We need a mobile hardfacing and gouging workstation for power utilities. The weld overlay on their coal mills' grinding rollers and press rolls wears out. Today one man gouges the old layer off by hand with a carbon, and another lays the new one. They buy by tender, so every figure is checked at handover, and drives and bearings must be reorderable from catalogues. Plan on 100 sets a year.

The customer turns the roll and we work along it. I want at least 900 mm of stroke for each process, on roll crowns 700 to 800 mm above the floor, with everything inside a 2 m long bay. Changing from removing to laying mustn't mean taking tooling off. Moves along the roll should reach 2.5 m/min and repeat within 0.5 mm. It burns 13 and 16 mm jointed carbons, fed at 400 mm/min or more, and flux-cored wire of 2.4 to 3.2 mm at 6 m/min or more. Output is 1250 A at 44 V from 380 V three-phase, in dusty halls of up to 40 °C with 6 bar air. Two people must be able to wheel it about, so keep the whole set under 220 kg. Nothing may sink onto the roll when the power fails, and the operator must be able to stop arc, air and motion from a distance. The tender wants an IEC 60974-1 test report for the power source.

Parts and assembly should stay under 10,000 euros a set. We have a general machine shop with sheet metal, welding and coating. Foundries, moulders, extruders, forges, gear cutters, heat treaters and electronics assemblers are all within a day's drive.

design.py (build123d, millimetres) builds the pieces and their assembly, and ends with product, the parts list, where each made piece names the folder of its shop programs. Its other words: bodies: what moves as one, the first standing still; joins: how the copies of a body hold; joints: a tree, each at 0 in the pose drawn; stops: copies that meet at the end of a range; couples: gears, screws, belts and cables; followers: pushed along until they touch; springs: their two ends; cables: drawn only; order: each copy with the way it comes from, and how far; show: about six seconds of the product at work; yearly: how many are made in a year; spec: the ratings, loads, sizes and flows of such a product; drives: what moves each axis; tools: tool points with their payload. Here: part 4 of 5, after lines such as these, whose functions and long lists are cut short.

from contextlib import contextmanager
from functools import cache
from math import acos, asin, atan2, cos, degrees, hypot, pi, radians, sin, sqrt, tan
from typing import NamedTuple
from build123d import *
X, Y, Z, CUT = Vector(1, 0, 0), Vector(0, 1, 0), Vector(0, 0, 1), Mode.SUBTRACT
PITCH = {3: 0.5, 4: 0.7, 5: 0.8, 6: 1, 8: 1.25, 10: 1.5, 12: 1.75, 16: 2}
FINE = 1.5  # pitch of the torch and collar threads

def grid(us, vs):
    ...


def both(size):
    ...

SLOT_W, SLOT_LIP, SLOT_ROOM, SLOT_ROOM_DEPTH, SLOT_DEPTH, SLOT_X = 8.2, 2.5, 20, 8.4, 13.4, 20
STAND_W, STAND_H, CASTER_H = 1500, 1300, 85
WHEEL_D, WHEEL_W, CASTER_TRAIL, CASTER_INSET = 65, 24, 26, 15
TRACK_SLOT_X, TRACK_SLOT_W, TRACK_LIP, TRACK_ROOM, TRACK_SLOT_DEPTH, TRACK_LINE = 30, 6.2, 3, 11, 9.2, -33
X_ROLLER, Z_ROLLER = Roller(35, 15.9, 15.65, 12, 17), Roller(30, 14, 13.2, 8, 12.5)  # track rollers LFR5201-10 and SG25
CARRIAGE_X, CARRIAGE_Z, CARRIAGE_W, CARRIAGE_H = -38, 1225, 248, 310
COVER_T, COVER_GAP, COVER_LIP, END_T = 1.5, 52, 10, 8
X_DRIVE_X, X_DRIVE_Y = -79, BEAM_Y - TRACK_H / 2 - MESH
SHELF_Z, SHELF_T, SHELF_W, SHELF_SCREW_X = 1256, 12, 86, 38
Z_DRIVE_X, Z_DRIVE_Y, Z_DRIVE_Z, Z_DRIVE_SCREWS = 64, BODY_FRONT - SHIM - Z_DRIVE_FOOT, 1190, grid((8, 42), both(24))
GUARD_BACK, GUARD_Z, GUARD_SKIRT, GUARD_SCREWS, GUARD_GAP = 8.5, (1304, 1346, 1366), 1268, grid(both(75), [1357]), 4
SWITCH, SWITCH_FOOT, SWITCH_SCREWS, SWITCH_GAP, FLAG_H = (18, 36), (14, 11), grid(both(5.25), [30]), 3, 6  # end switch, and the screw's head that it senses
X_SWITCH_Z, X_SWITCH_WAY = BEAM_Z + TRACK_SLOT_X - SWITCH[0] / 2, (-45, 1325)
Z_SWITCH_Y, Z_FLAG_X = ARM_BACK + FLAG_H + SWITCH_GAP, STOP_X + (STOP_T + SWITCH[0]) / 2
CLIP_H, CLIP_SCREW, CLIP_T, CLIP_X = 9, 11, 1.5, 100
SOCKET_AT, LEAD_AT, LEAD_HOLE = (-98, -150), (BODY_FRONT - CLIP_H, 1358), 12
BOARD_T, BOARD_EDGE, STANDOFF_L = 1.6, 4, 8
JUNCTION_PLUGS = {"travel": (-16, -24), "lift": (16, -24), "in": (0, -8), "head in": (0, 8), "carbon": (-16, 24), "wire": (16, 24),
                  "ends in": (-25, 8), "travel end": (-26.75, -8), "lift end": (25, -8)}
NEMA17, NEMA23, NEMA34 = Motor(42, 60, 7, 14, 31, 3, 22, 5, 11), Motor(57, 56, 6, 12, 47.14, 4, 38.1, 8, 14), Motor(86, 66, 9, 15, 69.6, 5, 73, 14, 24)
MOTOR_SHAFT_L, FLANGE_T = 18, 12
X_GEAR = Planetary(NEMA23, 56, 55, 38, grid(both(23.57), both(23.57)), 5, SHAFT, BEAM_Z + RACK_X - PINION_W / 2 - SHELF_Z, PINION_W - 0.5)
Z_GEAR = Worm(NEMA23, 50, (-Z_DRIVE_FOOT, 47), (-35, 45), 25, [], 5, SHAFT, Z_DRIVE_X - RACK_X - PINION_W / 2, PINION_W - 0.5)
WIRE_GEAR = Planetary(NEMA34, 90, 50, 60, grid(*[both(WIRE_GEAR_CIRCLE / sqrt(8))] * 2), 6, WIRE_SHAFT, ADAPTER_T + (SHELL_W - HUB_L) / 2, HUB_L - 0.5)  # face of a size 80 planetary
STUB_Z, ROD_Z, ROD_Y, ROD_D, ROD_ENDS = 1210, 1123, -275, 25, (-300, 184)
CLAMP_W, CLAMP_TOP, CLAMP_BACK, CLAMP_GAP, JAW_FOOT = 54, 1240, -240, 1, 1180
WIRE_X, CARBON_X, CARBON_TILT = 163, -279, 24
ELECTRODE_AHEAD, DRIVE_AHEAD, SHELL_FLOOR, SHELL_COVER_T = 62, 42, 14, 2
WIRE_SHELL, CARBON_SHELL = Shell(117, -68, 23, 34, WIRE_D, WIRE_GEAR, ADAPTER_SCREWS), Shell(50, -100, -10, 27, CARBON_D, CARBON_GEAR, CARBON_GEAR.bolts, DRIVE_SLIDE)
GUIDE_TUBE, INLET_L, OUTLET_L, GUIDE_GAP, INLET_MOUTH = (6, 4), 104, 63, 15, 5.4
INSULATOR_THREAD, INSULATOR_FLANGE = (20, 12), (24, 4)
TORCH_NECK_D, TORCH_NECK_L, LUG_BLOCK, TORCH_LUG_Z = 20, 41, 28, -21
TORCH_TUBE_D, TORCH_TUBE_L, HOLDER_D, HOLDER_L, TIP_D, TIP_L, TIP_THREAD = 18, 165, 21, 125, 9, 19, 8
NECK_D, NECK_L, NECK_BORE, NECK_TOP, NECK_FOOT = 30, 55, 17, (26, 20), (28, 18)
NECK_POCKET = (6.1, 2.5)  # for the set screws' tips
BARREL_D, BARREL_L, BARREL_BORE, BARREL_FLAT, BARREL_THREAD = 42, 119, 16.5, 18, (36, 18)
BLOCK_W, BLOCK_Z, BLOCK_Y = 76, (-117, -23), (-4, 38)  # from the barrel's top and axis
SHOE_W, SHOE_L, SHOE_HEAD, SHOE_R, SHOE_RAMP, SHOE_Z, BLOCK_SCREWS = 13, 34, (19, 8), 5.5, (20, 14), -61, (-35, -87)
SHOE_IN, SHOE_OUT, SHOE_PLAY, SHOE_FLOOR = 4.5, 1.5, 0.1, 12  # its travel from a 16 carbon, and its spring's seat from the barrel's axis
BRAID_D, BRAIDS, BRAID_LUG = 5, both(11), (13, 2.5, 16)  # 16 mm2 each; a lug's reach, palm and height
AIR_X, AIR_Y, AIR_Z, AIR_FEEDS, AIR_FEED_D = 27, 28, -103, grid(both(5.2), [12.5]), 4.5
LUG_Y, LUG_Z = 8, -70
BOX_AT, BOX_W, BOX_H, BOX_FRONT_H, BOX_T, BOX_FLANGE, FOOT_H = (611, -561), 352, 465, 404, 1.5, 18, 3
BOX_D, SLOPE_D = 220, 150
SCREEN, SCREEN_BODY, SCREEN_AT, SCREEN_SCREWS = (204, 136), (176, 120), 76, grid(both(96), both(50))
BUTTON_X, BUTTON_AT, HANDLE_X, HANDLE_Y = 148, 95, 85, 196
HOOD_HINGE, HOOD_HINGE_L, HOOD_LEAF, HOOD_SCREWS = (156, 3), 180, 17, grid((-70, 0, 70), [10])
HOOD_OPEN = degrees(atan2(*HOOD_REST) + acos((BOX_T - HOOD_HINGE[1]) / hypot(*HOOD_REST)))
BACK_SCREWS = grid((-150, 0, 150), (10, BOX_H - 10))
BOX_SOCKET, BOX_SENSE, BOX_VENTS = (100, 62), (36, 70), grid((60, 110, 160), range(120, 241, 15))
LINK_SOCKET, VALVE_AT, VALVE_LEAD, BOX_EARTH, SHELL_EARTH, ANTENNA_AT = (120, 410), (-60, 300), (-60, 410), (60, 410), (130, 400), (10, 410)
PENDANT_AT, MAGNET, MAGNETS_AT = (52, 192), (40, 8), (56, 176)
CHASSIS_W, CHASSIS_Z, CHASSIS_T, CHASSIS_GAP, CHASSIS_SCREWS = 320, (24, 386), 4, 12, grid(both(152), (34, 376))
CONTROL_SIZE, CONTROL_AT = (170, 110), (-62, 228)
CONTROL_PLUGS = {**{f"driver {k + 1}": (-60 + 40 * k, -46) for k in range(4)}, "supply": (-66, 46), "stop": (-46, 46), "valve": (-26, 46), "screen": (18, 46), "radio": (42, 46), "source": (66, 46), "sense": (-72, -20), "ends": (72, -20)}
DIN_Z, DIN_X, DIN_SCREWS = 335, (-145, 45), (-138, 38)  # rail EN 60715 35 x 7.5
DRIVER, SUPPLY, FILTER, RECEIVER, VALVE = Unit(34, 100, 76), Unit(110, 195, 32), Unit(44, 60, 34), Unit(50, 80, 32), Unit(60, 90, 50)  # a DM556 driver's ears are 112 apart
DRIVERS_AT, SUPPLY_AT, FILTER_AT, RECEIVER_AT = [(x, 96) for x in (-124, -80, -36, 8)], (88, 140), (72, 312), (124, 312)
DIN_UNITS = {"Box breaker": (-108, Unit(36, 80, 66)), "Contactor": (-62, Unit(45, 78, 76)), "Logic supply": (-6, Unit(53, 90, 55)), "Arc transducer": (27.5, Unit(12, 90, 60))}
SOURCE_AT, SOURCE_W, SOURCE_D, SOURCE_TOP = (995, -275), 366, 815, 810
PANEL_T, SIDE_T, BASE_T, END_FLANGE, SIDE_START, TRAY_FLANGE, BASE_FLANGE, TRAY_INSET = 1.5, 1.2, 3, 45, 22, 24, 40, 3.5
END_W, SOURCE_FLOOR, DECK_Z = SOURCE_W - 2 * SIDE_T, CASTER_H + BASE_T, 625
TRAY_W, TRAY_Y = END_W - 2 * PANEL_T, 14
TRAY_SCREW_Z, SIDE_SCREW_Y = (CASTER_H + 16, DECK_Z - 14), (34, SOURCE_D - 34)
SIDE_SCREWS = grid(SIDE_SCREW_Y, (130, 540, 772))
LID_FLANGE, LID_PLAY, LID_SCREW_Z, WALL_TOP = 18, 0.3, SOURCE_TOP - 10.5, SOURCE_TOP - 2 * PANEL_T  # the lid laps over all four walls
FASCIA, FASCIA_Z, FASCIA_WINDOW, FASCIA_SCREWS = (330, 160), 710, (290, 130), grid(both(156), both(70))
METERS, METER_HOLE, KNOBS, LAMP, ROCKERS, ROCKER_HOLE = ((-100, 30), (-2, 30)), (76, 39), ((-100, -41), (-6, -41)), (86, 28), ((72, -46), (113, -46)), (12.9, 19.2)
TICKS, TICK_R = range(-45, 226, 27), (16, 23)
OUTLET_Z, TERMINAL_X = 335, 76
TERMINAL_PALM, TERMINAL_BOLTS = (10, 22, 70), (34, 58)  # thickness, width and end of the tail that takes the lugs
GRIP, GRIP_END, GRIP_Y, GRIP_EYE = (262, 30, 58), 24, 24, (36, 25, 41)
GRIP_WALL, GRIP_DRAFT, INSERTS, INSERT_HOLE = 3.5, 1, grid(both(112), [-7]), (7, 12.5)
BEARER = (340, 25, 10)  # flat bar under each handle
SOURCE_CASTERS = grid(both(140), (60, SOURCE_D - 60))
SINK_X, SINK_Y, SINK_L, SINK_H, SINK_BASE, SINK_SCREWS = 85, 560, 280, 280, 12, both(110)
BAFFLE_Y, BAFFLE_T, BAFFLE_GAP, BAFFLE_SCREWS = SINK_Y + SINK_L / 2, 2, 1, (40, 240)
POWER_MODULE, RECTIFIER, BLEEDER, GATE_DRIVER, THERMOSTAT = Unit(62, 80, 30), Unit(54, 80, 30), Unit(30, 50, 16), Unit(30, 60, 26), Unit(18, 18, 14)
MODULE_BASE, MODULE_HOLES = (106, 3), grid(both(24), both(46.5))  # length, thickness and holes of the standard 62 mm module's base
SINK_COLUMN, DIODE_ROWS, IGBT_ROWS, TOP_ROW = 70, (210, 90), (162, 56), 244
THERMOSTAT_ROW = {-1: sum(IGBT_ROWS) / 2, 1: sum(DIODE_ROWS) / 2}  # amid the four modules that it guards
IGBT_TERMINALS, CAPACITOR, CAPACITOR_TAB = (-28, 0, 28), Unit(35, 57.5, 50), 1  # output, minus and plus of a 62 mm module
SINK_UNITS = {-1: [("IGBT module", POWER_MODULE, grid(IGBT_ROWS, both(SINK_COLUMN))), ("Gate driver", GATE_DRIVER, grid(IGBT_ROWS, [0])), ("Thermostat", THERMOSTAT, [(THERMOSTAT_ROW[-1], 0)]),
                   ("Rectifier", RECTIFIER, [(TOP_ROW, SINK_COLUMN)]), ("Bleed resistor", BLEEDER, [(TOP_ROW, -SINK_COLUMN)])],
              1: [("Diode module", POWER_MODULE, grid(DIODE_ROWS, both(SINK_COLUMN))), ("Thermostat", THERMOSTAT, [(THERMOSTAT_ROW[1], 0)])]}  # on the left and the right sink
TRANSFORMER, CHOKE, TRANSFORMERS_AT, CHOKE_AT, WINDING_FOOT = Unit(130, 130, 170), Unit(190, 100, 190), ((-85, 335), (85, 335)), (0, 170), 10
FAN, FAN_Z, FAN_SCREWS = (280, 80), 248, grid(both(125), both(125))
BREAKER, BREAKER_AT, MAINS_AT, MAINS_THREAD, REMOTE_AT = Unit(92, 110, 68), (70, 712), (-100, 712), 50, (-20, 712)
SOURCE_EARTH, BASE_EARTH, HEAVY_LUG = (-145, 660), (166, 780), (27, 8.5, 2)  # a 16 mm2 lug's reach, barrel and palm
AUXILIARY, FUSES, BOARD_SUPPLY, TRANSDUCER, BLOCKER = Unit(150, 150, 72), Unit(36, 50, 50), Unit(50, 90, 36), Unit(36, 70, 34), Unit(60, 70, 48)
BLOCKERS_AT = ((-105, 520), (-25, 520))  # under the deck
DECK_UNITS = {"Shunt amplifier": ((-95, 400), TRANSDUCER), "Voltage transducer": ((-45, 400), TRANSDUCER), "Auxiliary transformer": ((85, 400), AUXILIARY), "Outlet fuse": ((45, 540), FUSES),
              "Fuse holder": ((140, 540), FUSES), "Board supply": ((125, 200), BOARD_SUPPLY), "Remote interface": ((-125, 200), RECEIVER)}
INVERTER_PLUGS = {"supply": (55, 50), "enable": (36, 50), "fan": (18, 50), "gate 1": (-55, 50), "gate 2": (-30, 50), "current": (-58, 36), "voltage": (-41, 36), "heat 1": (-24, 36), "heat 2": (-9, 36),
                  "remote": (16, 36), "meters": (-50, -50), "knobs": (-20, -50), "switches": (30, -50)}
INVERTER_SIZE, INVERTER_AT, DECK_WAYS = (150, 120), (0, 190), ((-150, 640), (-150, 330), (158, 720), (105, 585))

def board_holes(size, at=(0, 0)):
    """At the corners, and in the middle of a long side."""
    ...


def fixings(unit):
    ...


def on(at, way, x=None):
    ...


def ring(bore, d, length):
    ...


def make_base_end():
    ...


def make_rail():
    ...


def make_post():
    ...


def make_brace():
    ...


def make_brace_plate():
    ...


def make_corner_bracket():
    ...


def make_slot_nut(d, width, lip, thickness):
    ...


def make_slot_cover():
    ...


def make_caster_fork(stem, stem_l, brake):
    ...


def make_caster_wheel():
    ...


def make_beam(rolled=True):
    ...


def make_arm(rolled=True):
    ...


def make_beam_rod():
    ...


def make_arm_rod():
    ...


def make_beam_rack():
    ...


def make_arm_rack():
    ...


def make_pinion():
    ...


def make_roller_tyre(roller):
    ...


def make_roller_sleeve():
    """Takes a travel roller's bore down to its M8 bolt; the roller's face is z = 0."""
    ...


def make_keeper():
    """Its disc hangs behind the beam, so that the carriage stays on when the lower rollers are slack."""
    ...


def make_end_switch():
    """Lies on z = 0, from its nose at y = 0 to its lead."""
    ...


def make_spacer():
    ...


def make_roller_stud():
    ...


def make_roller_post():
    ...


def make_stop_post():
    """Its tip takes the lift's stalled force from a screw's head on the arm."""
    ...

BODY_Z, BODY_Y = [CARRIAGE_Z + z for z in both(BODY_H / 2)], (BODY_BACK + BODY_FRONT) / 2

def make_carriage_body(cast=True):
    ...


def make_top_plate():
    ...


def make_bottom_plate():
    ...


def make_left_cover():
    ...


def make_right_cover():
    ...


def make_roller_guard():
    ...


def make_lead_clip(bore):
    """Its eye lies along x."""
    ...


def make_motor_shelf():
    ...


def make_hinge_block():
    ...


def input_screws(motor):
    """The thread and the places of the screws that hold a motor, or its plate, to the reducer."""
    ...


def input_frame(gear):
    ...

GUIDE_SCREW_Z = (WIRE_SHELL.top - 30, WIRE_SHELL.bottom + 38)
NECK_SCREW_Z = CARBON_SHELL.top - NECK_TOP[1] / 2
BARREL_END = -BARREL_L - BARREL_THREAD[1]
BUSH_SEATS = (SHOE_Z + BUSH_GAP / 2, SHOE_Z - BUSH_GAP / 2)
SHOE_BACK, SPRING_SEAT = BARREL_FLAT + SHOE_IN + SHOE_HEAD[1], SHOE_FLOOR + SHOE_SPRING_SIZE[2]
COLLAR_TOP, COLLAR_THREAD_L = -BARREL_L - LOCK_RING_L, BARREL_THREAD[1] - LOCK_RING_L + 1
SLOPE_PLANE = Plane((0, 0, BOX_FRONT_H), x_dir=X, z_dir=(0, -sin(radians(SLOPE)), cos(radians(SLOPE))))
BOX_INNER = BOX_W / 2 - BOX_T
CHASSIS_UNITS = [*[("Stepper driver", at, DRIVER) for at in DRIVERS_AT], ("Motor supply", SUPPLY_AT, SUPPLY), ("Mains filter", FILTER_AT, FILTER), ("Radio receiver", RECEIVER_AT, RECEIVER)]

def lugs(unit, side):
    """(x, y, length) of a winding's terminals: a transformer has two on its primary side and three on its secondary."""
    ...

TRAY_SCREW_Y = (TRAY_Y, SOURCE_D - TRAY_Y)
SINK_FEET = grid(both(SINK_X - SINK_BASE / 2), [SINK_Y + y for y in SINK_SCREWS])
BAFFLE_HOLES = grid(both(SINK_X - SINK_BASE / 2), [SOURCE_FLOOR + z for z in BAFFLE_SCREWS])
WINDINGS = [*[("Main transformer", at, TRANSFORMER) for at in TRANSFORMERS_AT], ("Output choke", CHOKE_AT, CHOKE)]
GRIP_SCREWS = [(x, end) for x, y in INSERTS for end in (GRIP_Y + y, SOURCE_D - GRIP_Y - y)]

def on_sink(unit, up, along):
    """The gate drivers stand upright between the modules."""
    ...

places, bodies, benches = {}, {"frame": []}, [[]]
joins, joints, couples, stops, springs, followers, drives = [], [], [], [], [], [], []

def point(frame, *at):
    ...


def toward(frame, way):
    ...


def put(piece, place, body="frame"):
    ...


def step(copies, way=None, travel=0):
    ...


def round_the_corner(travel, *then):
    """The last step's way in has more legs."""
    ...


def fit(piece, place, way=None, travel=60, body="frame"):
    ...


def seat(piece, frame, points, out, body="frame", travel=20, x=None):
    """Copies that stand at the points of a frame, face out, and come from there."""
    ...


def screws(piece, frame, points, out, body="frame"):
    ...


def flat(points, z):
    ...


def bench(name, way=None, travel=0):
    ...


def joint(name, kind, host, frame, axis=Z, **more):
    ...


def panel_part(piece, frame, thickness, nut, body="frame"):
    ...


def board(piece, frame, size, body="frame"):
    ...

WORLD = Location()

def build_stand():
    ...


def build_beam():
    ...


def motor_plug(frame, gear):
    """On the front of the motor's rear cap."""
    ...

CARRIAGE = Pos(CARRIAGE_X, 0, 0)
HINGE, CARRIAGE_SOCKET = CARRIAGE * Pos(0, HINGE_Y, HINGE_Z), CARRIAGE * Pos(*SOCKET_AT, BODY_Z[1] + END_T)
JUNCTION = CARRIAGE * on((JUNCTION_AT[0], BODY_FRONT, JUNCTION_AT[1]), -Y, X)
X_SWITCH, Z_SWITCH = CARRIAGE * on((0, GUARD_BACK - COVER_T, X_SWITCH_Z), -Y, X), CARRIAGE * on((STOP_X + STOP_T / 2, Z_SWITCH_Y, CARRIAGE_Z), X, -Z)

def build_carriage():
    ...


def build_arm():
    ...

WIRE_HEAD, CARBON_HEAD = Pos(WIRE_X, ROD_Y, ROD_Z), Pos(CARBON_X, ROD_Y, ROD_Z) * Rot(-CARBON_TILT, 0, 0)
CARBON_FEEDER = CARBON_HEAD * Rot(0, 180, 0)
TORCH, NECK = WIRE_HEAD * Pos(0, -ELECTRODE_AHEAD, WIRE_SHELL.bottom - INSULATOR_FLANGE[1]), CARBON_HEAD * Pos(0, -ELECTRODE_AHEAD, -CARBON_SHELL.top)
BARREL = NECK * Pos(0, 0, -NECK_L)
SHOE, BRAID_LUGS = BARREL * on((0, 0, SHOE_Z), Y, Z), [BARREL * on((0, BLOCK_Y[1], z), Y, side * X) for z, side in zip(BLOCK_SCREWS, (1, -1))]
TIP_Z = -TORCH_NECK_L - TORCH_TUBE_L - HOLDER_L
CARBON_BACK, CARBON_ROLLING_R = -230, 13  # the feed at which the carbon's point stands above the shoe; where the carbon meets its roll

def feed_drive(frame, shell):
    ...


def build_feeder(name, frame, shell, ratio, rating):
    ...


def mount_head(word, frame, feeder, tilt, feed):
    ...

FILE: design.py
def build_heads():
    head = "wire head"
    with bench(head, -Y, 40):
        build_feeder("Wire", WIRE_HEAD, WIRE_SHELL, 10, {"rated": 8, "peak": 25, "speed": 360})
        fit("Inlet guide", WIRE_HEAD * Pos(0, -ELECTRODE_AHEAD, WIRE_SHELL.drive + GUIDE_GAP), Z, 90, head)
        fit("Outlet guide", WIRE_HEAD * Pos(0, -ELECTRODE_AHEAD, WIRE_SHELL.drive - GUIDE_GAP - OUTLET_L), -Z, 90, head)
        screws("Set screw M4x16", WIRE_HEAD, [(GUIDE_TUBE[0] / 2 + 16, -ELECTRODE_AHEAD, z) for z in GUIDE_SCREW_Z], X, head)
        for piece, z in (("Torch insulator", INSULATOR_FLANGE[1]), ("Torch neck", 0), ("Torch tube", -TORCH_NECK_L), ("Tip holder", -TORCH_NECK_L - TORCH_TUBE_L), ("Contact tip", TIP_Z)):
            fit(piece, TORCH * Pos(0, 0, z), -Z, 20, head)
        lug = TORCH * on((LUG_BLOCK / 2, 0, TORCH_LUG_Z), X)
        for piece, z in (("Washer M8", 0), ("Washer M8", 1.6), ("Nut M8", 3.2)):  # the welding lead's lug takes the inner washer's place
            seat(piece, lug, [(0, 0, z)], Z, head)
        screws("Hex bolt M8x20", lug, [(0, 0, 10)], Z, head)
    mount_head("wire", WIRE_HEAD, WIRE_HEAD, [-15, 30], [-440, 130])
    head, down, rear = "carbon head", toward(BARREL, -Z), toward(BARREL, Y)
    with bench(head, -rear, 40):
        build_feeder("Carbon", CARBON_FEEDER, CARBON_SHELL, 50, {"rated": 3, "peak": 5, "speed": 37})
        joins.append([fit("Inlet bush", CARBON_FEEDER * Pos(0, -ELECTRODE_AHEAD, CARBON_SHELL.bottom), -down, 15, head), "Carbon shell-1", "glue"])
        fit("Insulating neck", NECK, down, 25, head)
        screws("Set screw M6x10", CARBON_FEEDER, [(NECK_TOP[0] / 2 - NECK_POCKET[1] + 10, -ELECTRODE_AHEAD, NECK_SCREW_Z)], X, head)
        with bench("barrel", down, 25):
            barrel = fit("Barrel", BARREL, body=head)
            for z, way in zip(BUSH_SEATS, (Z, -Z)):
                joins.append([*seat("Contact bush", BARREL, [(0, 0, z)], way, head, 65), barrel, "press"])
            fit("Lock ring", BARREL * Pos(0, 0, -BARREL_L), down, 25, head)
            fit("Nozzle", BARREL * Pos(0, 0, BARREL_END), down, 20, head)
            fit("Air collar", BARREL * Pos(0, 0, COLLAR_TOP), down, 70, head)
            shoe = fit("Contact shoe", SHOE, rear, 25, "shoe")
            springs.append({"copy": seat("Shoe spring", SHOE, [(0, 0, SHOE_FLOOR)], Z, head, 30)[0], "from": ["shoe", point(SHOE, 0, 0, SHOE_FLOOR)], "to": [head, point(SHOE, 0, 0, SPRING_SEAT)]})
            seat("Mica washer", SHOE, [(0, 0, SPRING_SEAT)], Z, head)  # keeps the current out of the spring
            seat("O-ring", BARREL, [(x, BARREL_FLAT + 0.575, AIR_Z) for x, _ in AIR_FEEDS], Y, head)
            contact = fit("Contact block", BARREL, rear, 45, head)
            for lug in BRAID_LUGS:
                fit("Braid lug", lug, rear, 20, head)
                screws("Cap screw M6x30", lug, [(0, 0, BRAID_LUG[1])], Z, head)
            for side in (-1, 1):
                screws("Set screw M8x8", BARREL, [(side * (BLOCK_W / 2 + 0.5), AIR_Y, AIR_Z)], side * X, head)  # plugs the cross way, with thread sealant
                lug = BARREL * on((side * BLOCK_W / 2, LUG_Y, LUG_Z), side * X)
                seat("Washer M12", lug, [(0, 0, 0)], Z, head)
                seat("Nut M12", lug, [(0, 0, 2.5)], Z, head)
                screws("Hex bolt M12x30", lug, [(0, 0, 13.3)], Z, head)
                seat("Air elbow", BARREL, [(side * AIR_X, AIR_Y, BLOCK_Z[1])], Z, head, x=(-4 * side, 3, 0))
        screws("Set screw M6x10", BARREL, [(0, NECK_FOOT[0] / 2 - NECK_POCKET[1] + 10, -NECK_FOOT[1] / 2)], Y, head)
    mount_head("carbon", CARBON_HEAD, CARBON_FEEDER, [-30, 5], [CARBON_BACK, 350])
    joint("shoe", "slide", head, SHOE, range=[-SHOE_IN, SHOE_OUT], after={"carbon roll": degrees(CARBON_BACK / CARBON_ROLLING_R)})
    stops.extend({"joint": "shoe", "at": at, "between": [shoe, other]} for at, other in ((-SHOE_IN, barrel), (SHOE_OUT, contact)))


BOX = Pos(*BOX_AT, FOOT_H)
BOX_SLOPE, BOX_BACK = BOX * Location(SLOPE_PLANE), BOX * on((0, BOX_D + BOX_T, 0), -Y, X)
CHASSIS = BOX_BACK * Pos(0, 0, BOX_T + CHASSIS_GAP + CHASSIS_T)
CONTROL = CHASSIS * Pos(*CONTROL_AT)
MAIN_SOCKET, SENSE_SOCKET = (BOX * on((-BOX_W / 2, *at), -X, Y) for at in (BOX_SOCKET, BOX_SENSE))
BOX_LINK, ANTENNA = (BOX_BACK * on((*at, 0), -Z, X) for at in (LINK_SOCKET, ANTENNA_AT))
SHELL_STUD = BOX * on((BOX_W / 2, *SHELL_EARTH), -X, -Y)
AIR_VALVE = BOX_BACK * on((*VALVE_AT, 0), -Z, X)
TAPPER = "Tapping screw 4.2x9.5"


def module(piece, frame, unit, screw, body="frame"):
    fit(piece, frame, toward(frame, Z), 30, body)
    screws(screw, frame, flat(fixings(unit), MODULE_BASE[1] if unit is POWER_MODULE else 2), Z, body)


def earth_stud(frame, thickness, stack=(("Earth lug", X), ("Nut M6", X)), stud="Earth stud"):
    """The frame lies on the panel's outer face and points inward; each lug of the stack has its own way."""
    seat(stud, frame, [(0, 0, 0)], -Z)
    for piece, way in (("Lock washer M6", X), *stack):
        seat(piece, frame, [(0, 0, thickness)], Z, x=way)
        thickness += {"Lock washer M6": 0.7, "Earth lug": 1, "Heavy earth lug": HEAVY_LUG[2], "Nut M6": 5.2}[piece]


def build_box():
    with bench("control box", -Y, 100):
        shell = fit("Box shell", BOX)
        for piece, x, way in (("Box left side", -BOX_W / 2, -X), ("Box right side", BOX_INNER, X)):
            joins.append([fit(piece, BOX * on((x, 0, 0), X, Y), way, 20), shell, "weld"])  # TIG corner seam, ground flush
        joins.extend([foot, shell, "glue"] for foot in step([put("Foot", BOX * Pos(*p, 0)) for p in grid(both(BOX_W / 2 - 30), (30, BOX_D - 30))], -Z, 10))
        fit("Box handle", BOX * Pos(0, HANDLE_Y, BOX_H), Z, 20)
        screws("Button screw M6x12", BOX, [(x, HANDLE_Y, BOX_H - BOX_T) for x in both(HANDLE_X)], -Z)
        round_the_corner(40, Y * 60)
        screen = BOX_SLOPE * Pos(0, SCREEN_AT, 0)
        fit("Touch screen", screen, toward(screen, Z), 40)
        screws(TAPPER, screen, flat(SCREEN_SCREWS, 3), Z)
        hinge = BOX * Pos(0, HOOD_HINGE[0], BOX_H + HOOD_HINGE[1])
        with bench("hood", Z, 70):
            hood = fit("Screen hood", BOX, body="hood")
            joins.append([step([put("Hinge fixed leaf", hinge), put("Hinge moving leaf", hinge, "hood")], Z, 10)[1], hood, "weld"])
        screws(TAPPER, hinge, flat(HOOD_SCREWS, BOX_T - HOOD_HINGE[1]), Z)
        joint("hood", "hinge", "frame", hinge, -X, range=[0, HOOD_OPEN], holds_by="hand")
        stops.extend({"joint": "hood", "at": at, "between": [hood, other]} for at, other in ((0, shell), (HOOD_OPEN, "Box handle-1")))
        earth_stud(SHELL_STUD, BOX_T)
        for piece, x in zip(("Stop button", "Key switch"), both(BUTTON_X)):
            panel_part(piece, BOX_SLOPE * Pos(x, BUTTON_AT, 0), BOX_T, "Panel nut M22")
        panel_part("Socket", MAIN_SOCKET, BOX_T, "Panel nut M28")
        round_the_corner(30, Y * 160)
        panel_part("Sense socket", SENSE_SOCKET, BOX_T, "Panel nut M22")
        with bench("box back", Y, 120):
            fit("Box back", BOX_BACK)
            seat("Chassis standoff", BOX_BACK, flat(CHASSIS_SCREWS, BOX_T), Z)
            screws("Button screw M4x6", BOX_BACK, flat(CHASSIS_SCREWS, 0), -Z)
            panel_part("Link inlet", BOX_LINK, BOX_T, "Panel nut M22")
            fit("Antenna", ANTENNA, Y, 15)
            seat("Nut M6", ANTENNA, [(0, 0, -BOX_T)], -Z)
            seat("Grommet", BOX_BACK, [(*VALVE_LEAD, 0)], -Z)
            earth_stud(BOX_BACK * Pos(*BOX_EARTH), BOX_T)
            module("Air valve", AIR_VALVE, VALVE, TAPPER)
            fit("Chassis plate", CHASSIS * Pos(0, 0, -CHASSIS_T), -Y, 20)
            screws("Button screw M4x10", CHASSIS, flat(CHASSIS_SCREWS, 0), Z)
            board("Control board", CONTROL, CONTROL_SIZE)
            for piece, at, unit in CHASSIS_UNITS:
                module(piece, CHASSIS * Pos(*at), unit, "Button screw M4x6")
            with bench("switchgear", -Y, 30):
                rail = fit("DIN rail", CHASSIS * Pos(0, DIN_Z))
                joins.extend([fit(piece, CHASSIS * Pos(x, DIN_Z), X, 190), rail, "clamp"] for piece, (x, _) in DIN_UNITS.items())
            screws("Button screw M4x6", CHASSIS, [(x, DIN_Z, 1) for x in DIN_SCREWS], Z)
        screws(TAPPER, BOX_BACK, flat(BACK_SCREWS, 0), -Z)
        for piece, frame in (("Plug", MAIN_SOCKET), ("Link coupler", BOX_LINK)):
            fit(piece, frame, toward(frame, Z), 20)
        with bench("pendant", X, 20):
            frame = BOX * Pos(BOX_W / 2, *PENDANT_AT)
            pendant = fit("Pendant", frame)
            for magnet in seat("Magnet", frame, [(MAGNET[1], 0, z) for z in MAGNETS_AT], -X):
                joins.extend([[magnet, pendant, "glue"], [magnet, "Box right side-1", "magnet"]])


SOURCE = Pos(*SOURCE_AT, 0)
REAR, PANEL = SOURCE * Pos(0, SOURCE_D, 0) * Rot(0, 0, 180), SOURCE * on((0, 0, FASCIA_Z), -Y, X)
REMOTE, MAINS = (REAR * on((x, 0, z), -Y, X) for x, z in (REMOTE_AT, MAINS_AT))
INVERTER = SOURCE * Pos(*INVERTER_AT, DECK_Z)
REAR_STUD, BASE_STUD = REAR * on((SOURCE_EARTH[0], 0, SOURCE_EARTH[1]), Y, X), SOURCE * on((*BASE_EARTH, CASTER_H), Z, -Y)


def build_source():
    def tray_screws(y, heights):
        for side in (-1, 1):
            screws("Button screw M4x10", SOURCE, [(side * END_W / 2, y, heights[0])], side * X)
            seat("Nut M4", SOURCE, [(side * (TRAY_W / 2 - BASE_T), y, heights[0])], -side * X, travel=12, x=Y)
            round_the_corner(12, Z * 70, Y * (80 if y < SOURCE_D / 2 else -80), side * X * 60)
            screws(TAPPER, SOURCE, [(side * END_W / 2, y, z) for z in heights[1:]], side * X)

    with bench("power source", X, 100):
        fit("Source base", SOURCE)
        for x, y in SOURCE_CASTERS:
            frame = SOURCE * Pos(x, y, CASTER_H) * Rot(0, 0, -50)
            step([put("Source caster", frame), put("Source caster wheel", frame * on((CASTER_TRAIL, 0, WHEEL_D / 2 - CASTER_H), Y))], -Z, 25)
        seat("Nut M12", SOURCE, flat(SOURCE_CASTERS, SOURCE_FLOOR), Z)
        earth_stud(BASE_STUD, BASE_T, (("Heavy earth lug", X), ("Nut M6", X)))
        for piece, at, unit in WINDINGS:
            fit(piece, SOURCE * Pos(*at, SOURCE_FLOOR), Z, 30)
            screws("Button screw M6x12", SOURCE * Pos(*at, CASTER_H), flat(unit.feet, 0), -Z)
        for side, units in SINK_UNITS.items():
            sink = SOURCE * on((side * SINK_X, SINK_Y, SOURCE_FLOOR), -side * Y, side * X)
            with bench(f"{units[0][0]} sink", Z, 50):
                fit("Heat sink", sink)
                for piece, unit, spots in units:
                    for frame in (sink * on_sink(unit, *at) for at in spots):
                        module(piece, frame, unit, "Button screw M5x10" if unit is POWER_MODULE else "Button screw M4x8")  # on thermal paste
                        if piece == "IGBT module":
                            fit("Link capacitor", frame * Pos(0, 0, unit.d), side * X, 20)
                            screws("Button screw M6x12", frame, [(0, v, unit.d + CAPACITOR_TAB) for v in IGBT_TERMINALS[1:]], Z)
        screws("Cap screw M6x16", SOURCE, flat(SINK_FEET, CASTER_H), -Z)
        baffle = SOURCE * on((0, BAFFLE_Y + BAFFLE_T, 0), -Y, X)
        fit("Baffle", baffle, Z, SINK_H + 10)
        screws("Button screw M5x10", baffle, flat(BAFFLE_HOLES, 0), -Z)
        with bench("source front", -Y, 60):
            fit("Source front", SOURCE)
            for piece, x in (("Plus terminal", -TERMINAL_X), ("Front socket", 0), ("Minus terminal", TERMINAL_X)):
                panel_part(piece, SOURCE * on((x, 0, OUTLET_Z), -Y, X), PANEL_T, "Panel nut M28")
            fascia = fit("Fascia", PANEL, -Y, 20)
            screws(TAPPER, PANEL, flat(FASCIA_SCREWS, PANEL_T), Z)
            joins.extend([meter, fascia, "snap"] for meter in seat("Meter", PANEL, flat(METERS, PANEL_T), Z, travel=30, x=X))
            joins.extend([rocker, fascia, "snap"] for rocker in seat("Rocker switch", PANEL, flat(ROCKERS, PANEL_T), Z, x=Y))
            joins.append([fit("Lamp", PANEL * Pos(*LAMP, -1), Y, 15), fascia, "glue"])
            for name, at in zip(("current knob", "voltage knob"), KNOBS):
                frame = PANEL * Pos(*at)
                pot = step([put("Potentiometer", frame), put("Potentiometer shaft", frame, name)], Y, 25)
                seat("Thin nut M10", frame, [(0, 0, PANEL_T)], Z)
                joins.append([*seat("Knob", frame, [(0, 0, PANEL_T + 1)], Z, name), pot[1], "press"])
                joint(name, "hinge", "frame", frame, range=both((TICKS[-1] - TICKS[0]) / 2), holds_by=pot)
        with bench("deck", Y, END_FLANGE):
            fit("Source deck", SOURCE)
            board("Inverter board", INVERTER, INVERTER_SIZE)
            seat("Nut M3", INVERTER, flat(board_holes(INVERTER_SIZE), -PANEL_T), -Z)
            for piece, (at, unit) in DECK_UNITS.items():
                module(piece, SOURCE * Pos(*at, DECK_Z), unit, TAPPER)
            for at in BLOCKERS_AT:
                module("Blocking capacitor", SOURCE * on((*at, DECK_Z - PANEL_T), -Z, X), BLOCKER, TAPPER)
            seat("Deck grommet", SOURCE, flat(DECK_WAYS, DECK_Z), Z)
        round_the_corner(END_FLANGE, Z * 250)
        with bench("source rear", Y, 90):
            fit("Source rear", REAR)
            fan = REAR * on((0, PANEL_T, FAN_Z), Y, X)
            step([put("Fan frame", fan), put("Fan wheel", fan)], -Y, 20)
            screws("Button screw M4x8", REAR, [(x, 0, FAN_Z + z) for x, z in FAN_SCREWS], -Y)
            breaker = REAR * on((BREAKER_AT[0], PANEL_T, BREAKER_AT[1]), -Y, X)
            fit("Main breaker", breaker, -Y, 25)
            screws("Button screw M4x8", breaker, flat(BREAKER.ears, PANEL_T), Z)
            panel_part("Link outlet", REMOTE, PANEL_T, "Panel nut M22")
            panel_part("Mains gland", MAINS, PANEL_T, "Panel nut M50")
            earth_stud(REAR_STUD, PANEL_T, (("Heavy earth lug", X), ("Nut M6", X), ("Heavy earth lug", -Y), ("Earth lug", X), ("Nut M6", X)), "Long earth stud")  # the cord's earth has a nut of its own
            fit("Link plug", REMOTE, Y, 20)
        for y in TRAY_SCREW_Y:
            tray_screws(y, TRAY_SCREW_Z)
        for side, piece in ((-1, "Source left side"), (1, "Source right side")):
            fit(piece, SOURCE * Pos(side * END_W / 2, 0, 0), side * X, 20)
            screws(TAPPER, SOURCE, [(side * SOURCE_W / 2, y, z) for y, z in SIDE_SCREWS], side * X)
        with bench("source top", Z, 40):
            fit("Source top", SOURCE)
            for frame in (SOURCE, REAR):
                with bench(f"handle {len(places.get('Source handle', [])) + 1}", Z, 20):
                    handle = fit("Source handle", frame * Pos(0, GRIP_Y, SOURCE_TOP))
                    joins.extend([insert, handle, "press"] for insert in seat("Insert M6", frame, [(x, GRIP_Y + y, SOURCE_TOP) for x, y in INSERTS], -Z))
                fit("Handle bearer", frame * Pos(0, GRIP_Y + INSERTS[0][1], SOURCE_TOP - PANEL_T), -Z, 30)
            screws("Cap screw M6x20", SOURCE, flat(GRIP_SCREWS, SOURCE_TOP - PANEL_T - BEARER[2]), -Z)
        for side in (-1, 1):
            screws(TAPPER, SOURCE, [(side * (SOURCE_W / 2 + PANEL_T), y, LID_SCREW_Z) for y in (*SIDE_SCREW_Y, SOURCE_D / 2)], side * X)


def build():
    for part in (build_stand, build_beam, build_carriage, build_arm, build_heads, build_box, build_source):
        part()


BLACK_LEAD, GREY_LEAD, RED_LEAD, BLUE_LEAD, BROWN_LEAD, EARTH_LEAD = "black rubber", "grey rubber", "#d42a20 plastic", "#2848b0 plastic", "#6a4028 plastic", "#88b828 plastic"
PLUG_H = 9  # of a board's plug


def cable(d, finish, *way, bend=3.5):
    """Along corners that are rounded at so many diameters; a body's name or a frame among them holds for those that follow."""
    body, frame, corners = "frame", WORLD, []
    for item in way:
        if isinstance(item, str):
            body = item
        elif isinstance(item, Location):
            frame = item
        else:
            corners.append((body, point(frame, *item)))
    legs = [b - a for (_, a), (_, b) in zip(corners, corners[1:])]
    through = [[*corners[0], legs[0].normalized()]]
    for k, ((body, at), before, after) in enumerate(zip(corners[1:], legs, legs[1:])):
        room = min(before.length * (0.49 if k else 0.95), after.length * (0.49 if k < len(legs) - 2 else 0.95))
        reach = min(bend * d * tan(radians(before.get_angle(after)) / 2), room)
        through += [[body, at + leg.normalized() * side * reach, leg.normalized()] for side, leg in ((-1, before), (1, after)) if reach > 0.5 or side > 0]
    return {"d": d, "finish": finish, "through": through + [[*corners[-1], legs[-1].normalized()]]}


def arch(d, finish, frame, start, end, level):
    """Between two terminals that face along the frame's z."""
    return cable(d, finish, frame, start, (*start[:2], level), (*end[:2], level), end)


def plugs(table, middle=(0, 0), floor=0):
    return {name: (middle[0] + u, middle[1] + v, floor + STANDOFF_L + BOARD_T + PLUG_H) for name, (u, v) in table.items()}


def gantry_wiring():
    plug = {name: point(CARRIAGE.inverse() * JUNCTION, *at) for name, at in plugs(JUNCTION_PLUGS).items()}
    ahead = lambda name, y=-135: (plug[name].X, y, plug[name].Z)
    (x, y), pins, (lead_y, lead_z) = SOCKET_AT, BODY_Z[1] + END_T - 22, LEAD_AT
    travel_cap, lift_cap = SHELF_Z - X_GEAR.length - NEMA23.length + 6, Z_DRIVE_Z + Z_GEAR.along[1] + NEMA23.length
    lead, (way_x, way_z) = (0, SWITCH[1], SWITCH_FOOT[1] / 2), X_SWITCH_WAY
    out = lambda name, k: ("carriage", CARRIAGE, plug[name], ahead(name, -133 + k), (40, -133 + k, lead_z + k), (CLIP_X - 14, lead_y, lead_z + k), (CARRIAGE_W / 2 + 12, lead_y, lead_z + k))
    loop = lambda k: ((160, -125 + k, 1335), (136, -140 + k, 1270), (130, -140 + k, 1205), (205, -150 + k, 1185), (215, -150 + k, 1130), (230, -70 + k, 1140), (315, -70 + k, 1140), (322, -170 + k, 1170), "arm", WORLD)
    coil = [(215, -335, 17), (115, -300, 17), (82, -220, 17), (135, -110, 6), (240, -80, 6), (370, -140, 6), (430, -225, 6), (360, -320, 6), (250, -348, 6), (135, -315, 6), (66, -235, 6), (110, -155, 17), (175, -140, 46)]
    cables = [
        cable(11, BLACK_LEAD, MAIN_SOCKET, (0, 0, 72), (0, 0, 125), WORLD, *coil, (230, -122, 150), (200, -108, 290), (121, -60, 436), (-10, 36, 630), (-62, 36, 745),
              "carriage", (-92, 36, 965), (-70, 36, 1300), (-50, -20, 1488), CARRIAGE_SOCKET, (0, 0, 108), (0, 0, 72), bend=12),
        cable(6, GREY_LEAD, "carriage", CARRIAGE, (x - 4, y, pins), (x - 4, y, 1306), ahead("in", -142), plug["in"]),
        cable(6, GREY_LEAD, "carriage", CARRIAGE, (x + 4, y, pins), (x + 4, y, 1314), (-45, y, 1314), ahead("head in", -142), plug["head in"]),
        cable(5, GREY_LEAD, "carriage", CARRIAGE, plug["travel"], ahead("travel", -142), (0, -146, travel_cap), (X_DRIVE_X, -146, travel_cap), (X_DRIVE_X, X_DRIVE_Y - NEMA23.side / 2, travel_cap)),
        cable(5, GREY_LEAD, "carriage", CARRIAGE, plug["lift"], ahead("lift"), (55, -135, 1314), (95, -145, 1314), (95, -145, lift_cap)),
        cable(4, GREY_LEAD, "carriage", CARRIAGE, (x, y + 6, pins), (x, y + 6, 1321), (-50, -140, 1321), ahead("ends in", -136), plug["ends in"]),
        cable(3, GREY_LEAD, "carriage", X_SWITCH, lead, CARRIAGE, (0, GUARD_BACK - COVER_T - lead[2], way_z), (way_x, -60, way_z), (way_x, -130, way_z), ahead("travel end", -130), plug["travel end"]),
        cable(3, GREY_LEAD, "carriage", Z_SWITCH, lead, CARRIAGE, (Z_FLAG_X - SWITCH[0] / 2 + lead[2], -104, CARRIAGE_Z), (0, -104, 1250), (25, -136, 1275), ahead("lift end", -136), plug["lift end"]),
        cable(4, BLACK_LEAD, *out("wire", 2), *loop(2), (290, -240, 1150), "wire head", motor_plug(feed_drive(WIRE_HEAD, WIRE_SHELL), WIRE_GEAR), (-6, 47, -100), (-6, 47, 3), (-6, 12, 3), bend=4),
        cable(4, BLACK_LEAD, *out("carbon", -2), *loop(-2), (280, CLAMP_BACK + CLIP_H, ROD_Z), (CARBON_X + 40, CLAMP_BACK + CLIP_H, ROD_Z), "carbon head", CARBON_HEAD, (-50, 40, 0), (-66, 10, 0), bend=8)]
    for k in (0, 8):
        cables.append(cable(7, RED_LEAD, "carbon head", CARBON_HEAD, (-66, 10, 0), (-72, -12, 8 - k), (-74, -70, 22 - k), (-92, -104, 44 - k), (-74, -112, 88 - k), (-34, -112, 106 - k), (-34, -83, 106 - k), bend=5))
    for x, lug in zip(BRAIDS, BRAID_LUGS):
        reach, palm, height = BRAID_LUG
        cables.append(cable(BRAID_D, "copper", "shoe", SHOE, (x, 0, SHOE_BACK - SHOE_HEAD[1]), (x, 0, BLOCK_Y[1] + 2 * height), "carbon head", lug, (reach, 0, 2 * height), (reach, 0, palm)))
    return cables

def box_wiring():
    """Each lead from the shell to the back has a loop of 250 mm or more, so that the back can be drawn out and laid down."""
    plug, top = plugs(CONTROL_PLUGS, CONTROL_AT), lambda at, unit, u, v: (at[0] + u, at[1] + v, unit.d)
    din = lambda name, u, side: (DIN_UNITS[name][0] + u, DIN_Z + side * 32, DIN_UNITS[name][1].d - 18)
    back, link = -CHASSIS_T - CHASSIS_GAP - BOX_T, lambda u: (LINK_SOCKET[0] + u, LINK_SOCKET[1], back + 22)
    hanging = lambda x, at, depth, low, level, end: (BOX_SLOPE, (x, at, -depth), (x, at, -depth - 22), CHASSIS, (x, 330, level), (x, low, level), (end[0], low, level - 30), (*end[:2], level - 30), end)
    lying = lambda start, k: (CHASSIS, start, (*start[:2], 112 + 6 * k), (start[0], 14 + 6 * k, 112 + 6 * k), (140 - 6 * k, 14 + 6 * k, 112 + 6 * k), (140 - 6 * k, 14 + 6 * k, 170), (-105, 14 + 6 * k, 170),
                              (-105, BOX_SOCKET[1] + 3 * k - 6, BOX_D + BOX_T + back - BOX_SOCKET[0]), MAIN_SOCKET, (0, 6 - 3 * k, -22))
    cables = [
        arch(5, BROWN_LEAD, CHASSIS, link(0), din("Box breaker", 0, 1), 90),
        cable(3, EARTH_LEAD, CHASSIS, link(-6), (*link(-6)[:2], 20), (BOX_EARTH[0] + 34, BOX_EARTH[1], 20), (BOX_EARTH[0] + 34, BOX_EARTH[1], back + 5), (BOX_EARTH[0] + 20, BOX_EARTH[1], back + 5)),
        cable(3, EARTH_LEAD, CHASSIS, (BOX_EARTH[0] + 16, BOX_EARTH[1], back + 6), (BOX_EARTH[0] + 16, BOX_EARTH[1], 56), (100, 180, 108), (166, 180, 134), SHELL_STUD, (55, 0, 5), (20, 0, 5)),
        arch(5, BROWN_LEAD, CHASSIS, din("Box breaker", 0, -1), top(FILTER_AT, FILTER, 0, 20), 96),
        arch(5, BROWN_LEAD, CHASSIS, top(FILTER_AT, FILTER, -6, -20), din("Contactor", -8, 1), 102),
        arch(5, BROWN_LEAD, CHASSIS, top(FILTER_AT, FILTER, 6, -20), din("Logic supply", 0, 1), 72),
        arch(5, BROWN_LEAD, CHASSIS, din("Contactor", 0, -1), top(SUPPLY_AT, SUPPLY, 0, 85), 90),
        arch(4, RED_LEAD, CHASSIS, din("Logic supply", 0, -1), plug["supply"], 84),
        arch(4, GREY_LEAD, CHASSIS, plug["radio"], top(RECEIVER_AT, RECEIVER, 0, -30), 60),
        arch(3, BLACK_LEAD, CHASSIS, (*ANTENNA_AT, back + 10), top(RECEIVER_AT, RECEIVER, 0, 32), 48),
        arch(4, GREY_LEAD, CHASSIS, plug["source"], link(6), 66),
        cable(3, GREY_LEAD, *hanging(-BUTTON_X - 3, BUTTON_AT, 45, 160, 150, plug["stop"])),
        cable(3, GREY_LEAD, *hanging(3 - BUTTON_X, BUTTON_AT, 45, 130, 175, top(RECEIVER_AT, RECEIVER, -10, 10))),
        cable(3, GREY_LEAD, *hanging(BUTTON_X - 3, BUTTON_AT, 45, 160, 150, top(RECEIVER_AT, RECEIVER, 10, 10))),
        cable(4, GREY_LEAD, *hanging(BUTTON_X + 3, BUTTON_AT, 45, 115, 190, din("Contactor", 12, 1))),
        arch(3, GREY_LEAD, CHASSIS, din("Contactor", -14, -1), (plug["stop"][0] + 3, *plug["stop"][1:]), 76),
        cable(5, GREY_LEAD, *hanging(0, SCREEN_AT, 30, 160, 155, plug["screen"])),
        cable(4, BLUE_LEAD, CHASSIS, plug["valve"], (*plug["valve"][:2], 82), (*VALVE_LEAD, 82), (*VALVE_LEAD, -90), (VALVE_AT[0], VALVE_AT[1] + 35, -90), (VALVE_AT[0], VALVE_AT[1] + 35, back - VALVE.d)),
        cable(4, GREY_LEAD, SENSE_SOCKET, (0, 0, -24), (0, 0, -50), CHASSIS, (120, BOX_SENSE[1], 185), (*din("Arc transducer", 0, -1)[:2], 130), din("Arc transducer", 0, -1)),
        arch(4, GREY_LEAD, CHASSIS, din("Arc transducer", 0, 1), plug["sense"], 110),
        cable(4, GREY_LEAD, *lying(plug["ends"], len(DRIVERS_AT))),
        cable(11, BLACK_LEAD, BOX_LINK, (0, 0, 72), (0, 0, 130), WORLD, (785, -215, 335), (792, -305, 290), (846, -308, 205), (846, -308, 95), (860, -304, 50), (846, -268, 6), (790, -190, 6),
              (790, 640, 6), (940, 700, 6), (990, 690, 400), REMOTE, (0, 0, 150), (0, 0, 72), bend=6)]
    for k, at in enumerate(DRIVERS_AT):
        cables += [arch(4, RED_LEAD, CHASSIS, top(SUPPLY_AT, SUPPLY, 8 * k - 12, -88), top(at, DRIVER, 0, -44), 92),
                   arch(4, GREY_LEAD, CHASSIS, plug[f"driver {k + 1}"], top(at, DRIVER, 0, 40), 92),
                   cable(4, BLACK_LEAD, *lying(top(at, DRIVER, 0, 0), k))]
    return cables


def source_wiring():
    plug, inside = plugs(INVERTER_PLUGS, INVERTER_AT, DECK_Z), SOURCE_D - PANEL_T - BREAKER.d
    deck = lambda name, u, v: (DECK_UNITS[name][0][0] + u, DECK_UNITS[name][0][1] + v, DECK_Z + DECK_UNITS[name][1].d)
    above = lambda at, z: (*at[:2], z)
    pole = lambda side, y, z, out=0: (side * (SINK_X + POWER_MODULE.d + out), SINK_Y + y, SOURCE_FLOOR + z)
    lug = lambda at, unit, side, k=0, along=0: (at[0] + lugs(unit, side)[k][0], at[1] + lugs(unit, side)[k][1] + along, SOURCE_FLOOR + unit.d)
    gland, remote, (power_way, gate_way, fan_way, heat_way) = (-MAINS_AT[0], SOURCE_D - 16, MAINS_AT[1]), (-REMOTE_AT[0], SOURCE_D - 22, REMOTE_AT[1]), DECK_WAYS
    down = lambda start, level, u, v, low: (SOURCE, start, above(start, level), (gate_way[0] + u, gate_way[1] + v, level), (gate_way[0] + u, gate_way[1] + v, low))
    reach, (output, minus, plus), screw = HEAVY_LUG[0], IGBT_TERMINALS, CAPACITOR_TAB + 3.3

    # Mains cord 3 x 35 + 16 mm2, its cores, and the earth of 16 mm2
    cables = [cable(33, BLACK_LEAD, MAINS, (0, 0, -16), (0, 0, 150), REAR, (MAINS_AT[0], -190, 17), (MAINS_AT[0], -420, 17)),
              cable(7, EARTH_LEAD, SOURCE, (*gland[:2], gland[2] - 10), (gland[0], 758, gland[2] - 10), REAR_STUD, (reach + 32, 0, 57), (reach + 32, 0, 6.7), (reach, 0, 6.7)),
              cable(7, EARTH_LEAD, REAR_STUD, (0, -reach, 13.9), (0, -reach - 32, 13.9), SOURCE, (fan_way[0] + 3, fan_way[1], SOURCE_EARTH[1] + reach + 32), (fan_way[0] + 3, fan_way[1], 200), BASE_STUD, (reach + 28, 0, 8.2), (reach, 0, 8.2)),
              cable(3, EARTH_LEAD, REAR_STUD, (20, 0, 15), (34, 0, 15), SOURCE, (95, 790, 644), (remote[0], 765, 644), (remote[0], 765, remote[2] - 6), (*remote[:2], remote[2] - 6))]
    for k, finish, (u, v) in zip((-1, 0, 1), (BROWN_LEAD, BLACK_LEAD, GREY_LEAD), ((-5.3, 0), (2.7, -4.6), (2.7, 4.6))):
        x, way, y = 30 * k - BREAKER_AT[0], (power_way[0] + u, power_way[1] + v), SINK_COLUMN + 4 * v
        cables += [cable(10, finish, SOURCE, (gland[0] + 11 * k, *gland[1:]), (gland[0] + 11 * k, 695 - 12 * k, gland[2]), (x, 695 + 12 * k, 760 + 12 * k), (x, inside, 760)),
                   cable(9, finish, SOURCE, (x, inside, 668), (x, 706 - 8 * k, 668), (*way, 680 + 10 * k), (*way, 440), pole(-1, y, TOP_ROW + 14, 35), pole(-1, y, TOP_ROW + 14))]

    # Direct current to the bridges, 16 mm2; the link capacitors sit on the modules' terminals, so that no cable lies in the switching loop
    for k, (v, finish) in enumerate(((minus, BLUE_LEAD), (plus, RED_LEAD))):
        near, far, bleeder = SINK_COLUMN + v, v - SINK_COLUMN, 18 - 36 * k - SINK_COLUMN
        cables.append(cable(3, finish, SOURCE, pole(-1, bleeder, TOP_ROW, BLEEDER.d - POWER_MODULE.d), pole(-1, bleeder, TOP_ROW, 38 + 6 * k), pole(-1, near, TOP_ROW - 6, 38 + 6 * k), pole(-1, near, TOP_ROW - 6)))
        for row, side in zip(IGBT_ROWS, (-1, 1)):
            cables += [cable(7, finish, SOURCE, pole(-1, near + 4 * side, TOP_ROW - 14), pole(-1, near + 7 * side, TOP_ROW - 14, 59), pole(-1, near + 7 * side, row - 8, 59), pole(-1, near, row, screw)),
                       cable(7, finish, SOURCE, pole(-1, near, row, screw), pole(-1, near, row - 13 - 13 * k, 36), pole(-1, far, row - 13 - 13 * k, 36), pole(-1, far, row, screw))]

    # Each bridge to its primary through a blocking capacitor; its gates, from the driver between its modules
    for k, (at, row, (x, y), level) in enumerate(zip(TRANSFORMERS_AT, IGBT_ROWS, BLOCKERS_AT, (400, 450))):
        (first, second), under, near, far = (lug(at, TRANSFORMER, -1, n) for n in (0, 1)), DECK_Z - PANEL_T - BLOCKER.d, SINK_COLUMN + output, output - SINK_COLUMN
        cables += [cable(7, BLACK_LEAD, SOURCE, pole(-1, near, row), pole(-1, near - 14 * k, row, 59), above(pole(-1, near - 14 * k, row, 59), 520 - 20 * k), (x, y + 24, 520 - 20 * k), (x, y + 24, under)),
                   cable(7, BLACK_LEAD, SOURCE, (x, y - 24, under), (x, y - 24, level + 10), above(second, level + 10), second),
                   cable(7, BLACK_LEAD, SOURCE, pole(-1, far, row), pole(-1, far - 14 * k, row, 59), (-174, at[1] + 80 - 14 * k, level), above(first, level), first),
                   cable(5, GREY_LEAD, *down(plug[f"gate {k + 1}"], 668 + 6 * k, 6 * k - 3, 5.5, 480), pole(-1, 12 * k - 6, 340, 20), pole(-1, 12 * k - 6, row + 22, 20), pole(-1, 12 * k - 6, row + 22, GATE_DRIVER.d - POWER_MODULE.d))]
        for side in (-1, 1):
            cables.append(cable(3, GREY_LEAD, SOURCE, pole(-1, 7 * side, row - 24, GATE_DRIVER.d - POWER_MODULE.d), pole(-1, 7 * side, row - 24, 12), pole(-1, 36 * side, row - 26, 12), pole(-1, 36 * side, row - 26, -8)))

    # Secondaries to the diodes and diodes to the choke, 120 mm2; centre taps, 185 mm2
    riser = lambda y, z, level: (pole(1, y, z), pole(1, y, z, 57), above(pole(1, y, z, 57), level))
    for column, (at, y) in enumerate(zip(TRANSFORMERS_AT[::-1], both(SINK_COLUMN))):
        for row, z in enumerate(DIODE_ROWS):
            secondary, choke, level = lug(at, TRANSFORMER, 1, 2 - row), lug(CHOKE_AT, CHOKE, 1, 0, 30 - 40 * column - 20 * row), 480 + 44 * column + 22 * row
            cables += [cable(18, BLACK_LEAD, SOURCE, *riser(y - 33 + 22 * row, z, 412 + 22 * row), above(secondary, 412 + 22 * row), secondary, bend=3),
                       cable(18, RED_LEAD, SOURCE, *riser(y + 11 + 22 * row, z, level), above(choke, level), choke, bend=3)]
    for at, side, way in zip(TRANSFORMERS_AT, (-1, 1), (((3, 184), (18, 150), (TERMINAL_X - 16, 110)), ((TERMINAL_X + 30, 170), (TERMINAL_X + 16, 110)))):
        tap = lug(at, TRANSFORMER, 1)
        cables.append(cable(22, BLUE_LEAD, SOURCE, tap, above(tap, OUTLET_Z), *flat(way, OUTLET_Z), (TERMINAL_X + 11 * side, TERMINAL_BOLTS[1], OUTLET_Z), bend=3))
    out, shunt = lug(CHOKE_AT, CHOKE, -1), lug(CHOKE_AT, CHOKE, -1, 0, 36)
    cables.append(cable(14, RED_LEAD, SOURCE, out, above(out, OUTLET_Z), (7 - TERMINAL_X, 100, OUTLET_Z), (7 - TERMINAL_X, TERMINAL_BOLTS[1], OUTLET_Z)))

    # Auxiliary supply
    primary, secondary = (lambda v: deck("Auxiliary transformer", AUXILIARY.w / 4, v)), (lambda v: deck("Auxiliary transformer", -AUXILIARY.w / 4, v))
    fuse = deck("Fuse holder", 0, 18)
    for k, finish in ((-1, BROWN_LEAD), (1, BLACK_LEAD)):
        tap, outlet = (15 * k + 15 - BREAKER_AT[0], inside, 684), deck("Outlet fuse", 8 * k, 18)
        cables += [cable(4, finish, SOURCE, tap, (tap[0], 724 + 3 * k, tap[2]), (fuse[0] - 12, 724 + 3 * k, tap[2]), (fuse[0] + 8 * k, fuse[1], 700), (fuse[0] + 8 * k, *fuse[1:])),
                   arch(4, finish, SOURCE, deck("Fuse holder", 8 * k, -18), primary(-16 * k), 730 + 3 * k),
                   arch(4, finish, SOURCE, deck("Fuse holder", 8 * k + 4, -14), deck("Board supply", 8 * k, 36), 745 + 3 * k),
                   arch(3, finish, SOURCE, secondary(16 * k), deck("Outlet fuse", 8 * k, -18), 725 - 3 * k),
                   cable(3, finish, SOURCE, outlet, above(outlet, 790), (remote[0] + 4 * k, 755, 790), (remote[0] + 4 * k, 755, remote[2] + 5), (remote[0] + 4 * k, remote[1], remote[2] + 5))]
    cables += [arch(4, RED_LEAD, SOURCE, deck("Board supply", -10, -36), plug["supply"], 690),
               arch(4, RED_LEAD, SOURCE, deck("Board supply", 10, -36), deck("Remote interface", 0, -30), 700),
               cable(4, BLUE_LEAD, SOURCE, plug["fan"], above(plug["fan"], 768), (fan_way[0] - 5, fan_way[1], 768), (fan_way[0] - 5, fan_way[1], FAN_Z), (fan_way[0], 783, FAN_Z), (FAN[0] / 2, 783, FAN_Z))]

    # Control: the link's bus and its enabling contact, the thermostats, and current and voltage through their isolators
    thermostat = lambda side, out: pole(side, 0, THERMOSTAT_ROW[side], THERMOSTAT.d - POWER_MODULE.d + out)
    cables += [arch(4, GREY_LEAD, SOURCE, plug["remote"], deck("Remote interface", 8, 30), 706),
               cable(5, GREY_LEAD, SOURCE, deck("Remote interface", -8, 30), above(deck("Remote interface", -8, 30), remote[2]), (-20, 330, remote[2]), (remote[0] - 3, 740, remote[2]), (remote[0] - 3, *remote[1:])),
               cable(4, GREY_LEAD, SOURCE, plug["enable"], above(plug["enable"], remote[2]), (0, 330, remote[2]), (remote[0] + 3, 740, remote[2]), (remote[0] + 3, *remote[1:])),
               cable(4, GREY_LEAD, *down(deck("Remote interface", -16, 30), 690, 0, -7, 520), (0, 70, OUTLET_Z + 30), (0, 50, OUTLET_Z), (0, 22, OUTLET_Z)),
               cable(3, GREY_LEAD, *down(plug["heat 1"], 680, 7, 0, 495), above(thermostat(-1, 22), 440), thermostat(-1, 22), thermostat(-1, 0)),
               cable(3, GREY_LEAD, SOURCE, plug["heat 2"], above(plug["heat 2"], 756), (*heat_way, 756), (*heat_way, 400), thermostat(1, 16), thermostat(1, 0)),
               cable(3, GREY_LEAD, *down(deck("Shunt amplifier", 0, 26), 685, 5, -4.5, 500), above(shunt, 380), shunt),
               arch(4, GREY_LEAD, SOURCE, plug["current"], deck("Shunt amplifier", 0, -26), 696),
               arch(4, GREY_LEAD, SOURCE, plug["voltage"], deck("Voltage transducer", 0, -26), 696)]
    for side in (-1, 1):
        tail = (side * TERMINAL_X, TERMINAL_PALM[2] - 6, OUTLET_Z + TERMINAL_PALM[1] / 2)
        cables.append(cable(3, GREY_LEAD, *down(deck("Voltage transducer", 8 * side, 26), 704 + 2 * side, -6, 2 * side - 2, 565 + 10 * side), (tail[0], 90, 565 + 10 * side), above(tail, 400), tail))
    pair, with_signal = ((-1.2, RED_LEAD), (1.2, BLUE_LEAD)), ((-2.4, RED_LEAD), (0, GREY_LEAD), (2.4, BLUE_LEAD))  # a meter's input and a knob's wiper take a third lead
    for name, parts, depth, leads in (("meters", METERS, 22.5, with_signal), ("knobs", KNOBS, 16, with_signal), ("switches", ROCKERS, 15.6, pair), ("switches", [LAMP], 5, pair)):
        for (x, z), (k, finish) in grid(parts, leads):
            pin = (plug[name][0] + k, *plug[name][1:])
            cables.append(cable(2, finish, SOURCE, pin, above(pin, FASCIA_Z + z), (x + k, 60, FASCIA_Z + z), (x + k, depth, FASCIA_Z + z)))
    return cables


def copies(piece, shape):
    return [place * shape for place in places[piece]]


def made(folder, material, finish, **more):
    return {"folder": folder, "material": material, "finish": finish, **more}


def bought(name, finish=None, grams=None, **more):
    return {"bought": name, **({"finish": finish} if finish else {}), **({"grams": grams} if grams else {}), **more}


def locked(name, finish=None):
    """A screw that clamps too little to stretch: it is ordered with a polyamide patch, which holds again after service and harms no plastic."""
    return bought(f"{name} with thread lock patch DIN 267-28", finish)


def male(d, start, end, pitch=None):
    return {"male": True, "d": d, "pitch": pitch or PITCH[d], "from": start, "to": end}


def female(d, start, end, pitch=None):
    return {**male(d, start, end, pitch), "male": False}


def mounting_threads(gear):
    if gear.bolts:
        return [female(gear.screw, (*p, 0), (*p, 1 - FLANGE_T)) for p in gear.bolts]
    return [female(5, (gear.across[0], v, -u), (gear.across[0] + FLANGE_T - 1, v, -u)) for u, v in Z_DRIVE_SCREWS]


def motor_threads(gear):
    d, bolts = input_screws(gear.motor)
    return [female(d, *[point(input_frame(gear), *p, z) for z in (0, FLANGE_T - 1)]) for p in bolts]


def socket_threads(thread):
    return [male(thread, (0, 0, 0), (0, 0, -16), 1), male(thread + 2, (0, 0, 3), (0, 0, 14), FINE)]


def plug_thread(thread):
    return [female(thread + 2, (0, 0, 4), (0, 0, 14.2), FINE)]


def shaft_thread(gear):
    return [female(5, (0, 0, gear.reach + gear.seat), (0, 0, gear.reach + gear.seat - 12))]


build()

if __name__ == "__main__":
    assembly = Compound(children=[
        *copies("Base end", make_base_end()),  # Base end
        *copies("Rail", make_rail()),  # Rail
        *copies("Post", make_post()),  # Post
        *copies("Brace", make_brace()),  # Brace
        *copies("Beam", make_beam()),  # Beam
        *copies("Arm", make_arm()),  # Arm
        *copies("Brace plate", make_brace_plate()),  # Brace plate
        *copies("Corner bracket", make_corner_bracket()),  # Corner bracket
        *copies("Slot nut M8", make_slot_nut(8, 19.4, SLOT_LIP, 6.5)),  # Slot nut M8
        *copies("Slot nut M6", make_slot_nut(6, 10.4, TRACK_LIP, 5)),  # Slot nut M6
        *copies("Slot cover", make_slot_cover()),  # Slot cover
        *copies("Braked caster", make_caster_fork(8, 11.5, True)),  # Braked caster
        *copies("Braked caster wheel", make_caster_wheel()),  # Braked caster wheel
        *copies("Source caster", make_caster_fork(12, 18, False)),  # Source caster
        *copies("Source caster wheel", make_caster_wheel()),  # Source caster wheel
        *copies("Beam rod", make_beam_rod()),  # Beam rod
        *copies("Arm rod", make_arm_rod()),  # Arm rod
        *copies("Beam rack", make_beam_rack()),  # Beam rack
        *copies("Arm rack", make_arm_rack()),  # Arm rack
        *copies("Pinion", make_pinion()),  # Pinion
        *copies("Roller inner ring", ring(Z_ROLLER.bore, Z_ROLLER.ring, Z_ROLLER.w)),  # Roller inner ring
        *copies("Roller outer ring", make_roller_tyre(Z_ROLLER)),  # Roller outer ring
        *copies("Travel roller inner ring", ring(X_ROLLER.bore, X_ROLLER.ring, X_ROLLER.w)),  # Travel roller inner ring
        *copies("Travel roller outer ring", make_roller_tyre(X_ROLLER)),  # Travel roller outer ring
        *copies("Roller sleeve", make_roller_sleeve()),  # Roller sleeve
        *copies("Keeper", make_keeper()),  # Keeper
        *copies("Roller stud", make_roller_stud()),  # Roller stud
        *copies("Roller post", make_roller_post()),  # Roller post
        *copies("Spacer", make_spacer()),  # Spacer
        *copies("Carriage body", make_carriage_body()),  # Carriage body
        *copies("Top plate", make_top_plate()),  # Top plate
        *copies("Bottom plate", make_bottom_plate()),  # Bottom plate
        *copies("Left cover", make_left_cover()),  # Left cover
        *copies("Right cover", make_right_cover()),  # Right cover
        *copies("Roller guard", make_roller_guard()),  # Roller guard
        *copies("Lead clip", make_lead_clip(4.1)),  # Lead clip
        *copies("Twin lead clip", make_lead_clip(8.1)),  # Twin lead clip
        *copies("Stop post", make_stop_post()),  # Stop post
        *copies("Travel end switch", make_end_switch()),  # Travel end switch
        *copies("Lift end switch", make_end_switch()),  # Lift end switch
        *copies("Motor shelf", make_motor_shelf()),  # Motor shelf
        *copies("Hinge block", make_hinge_block()),  # Hinge block
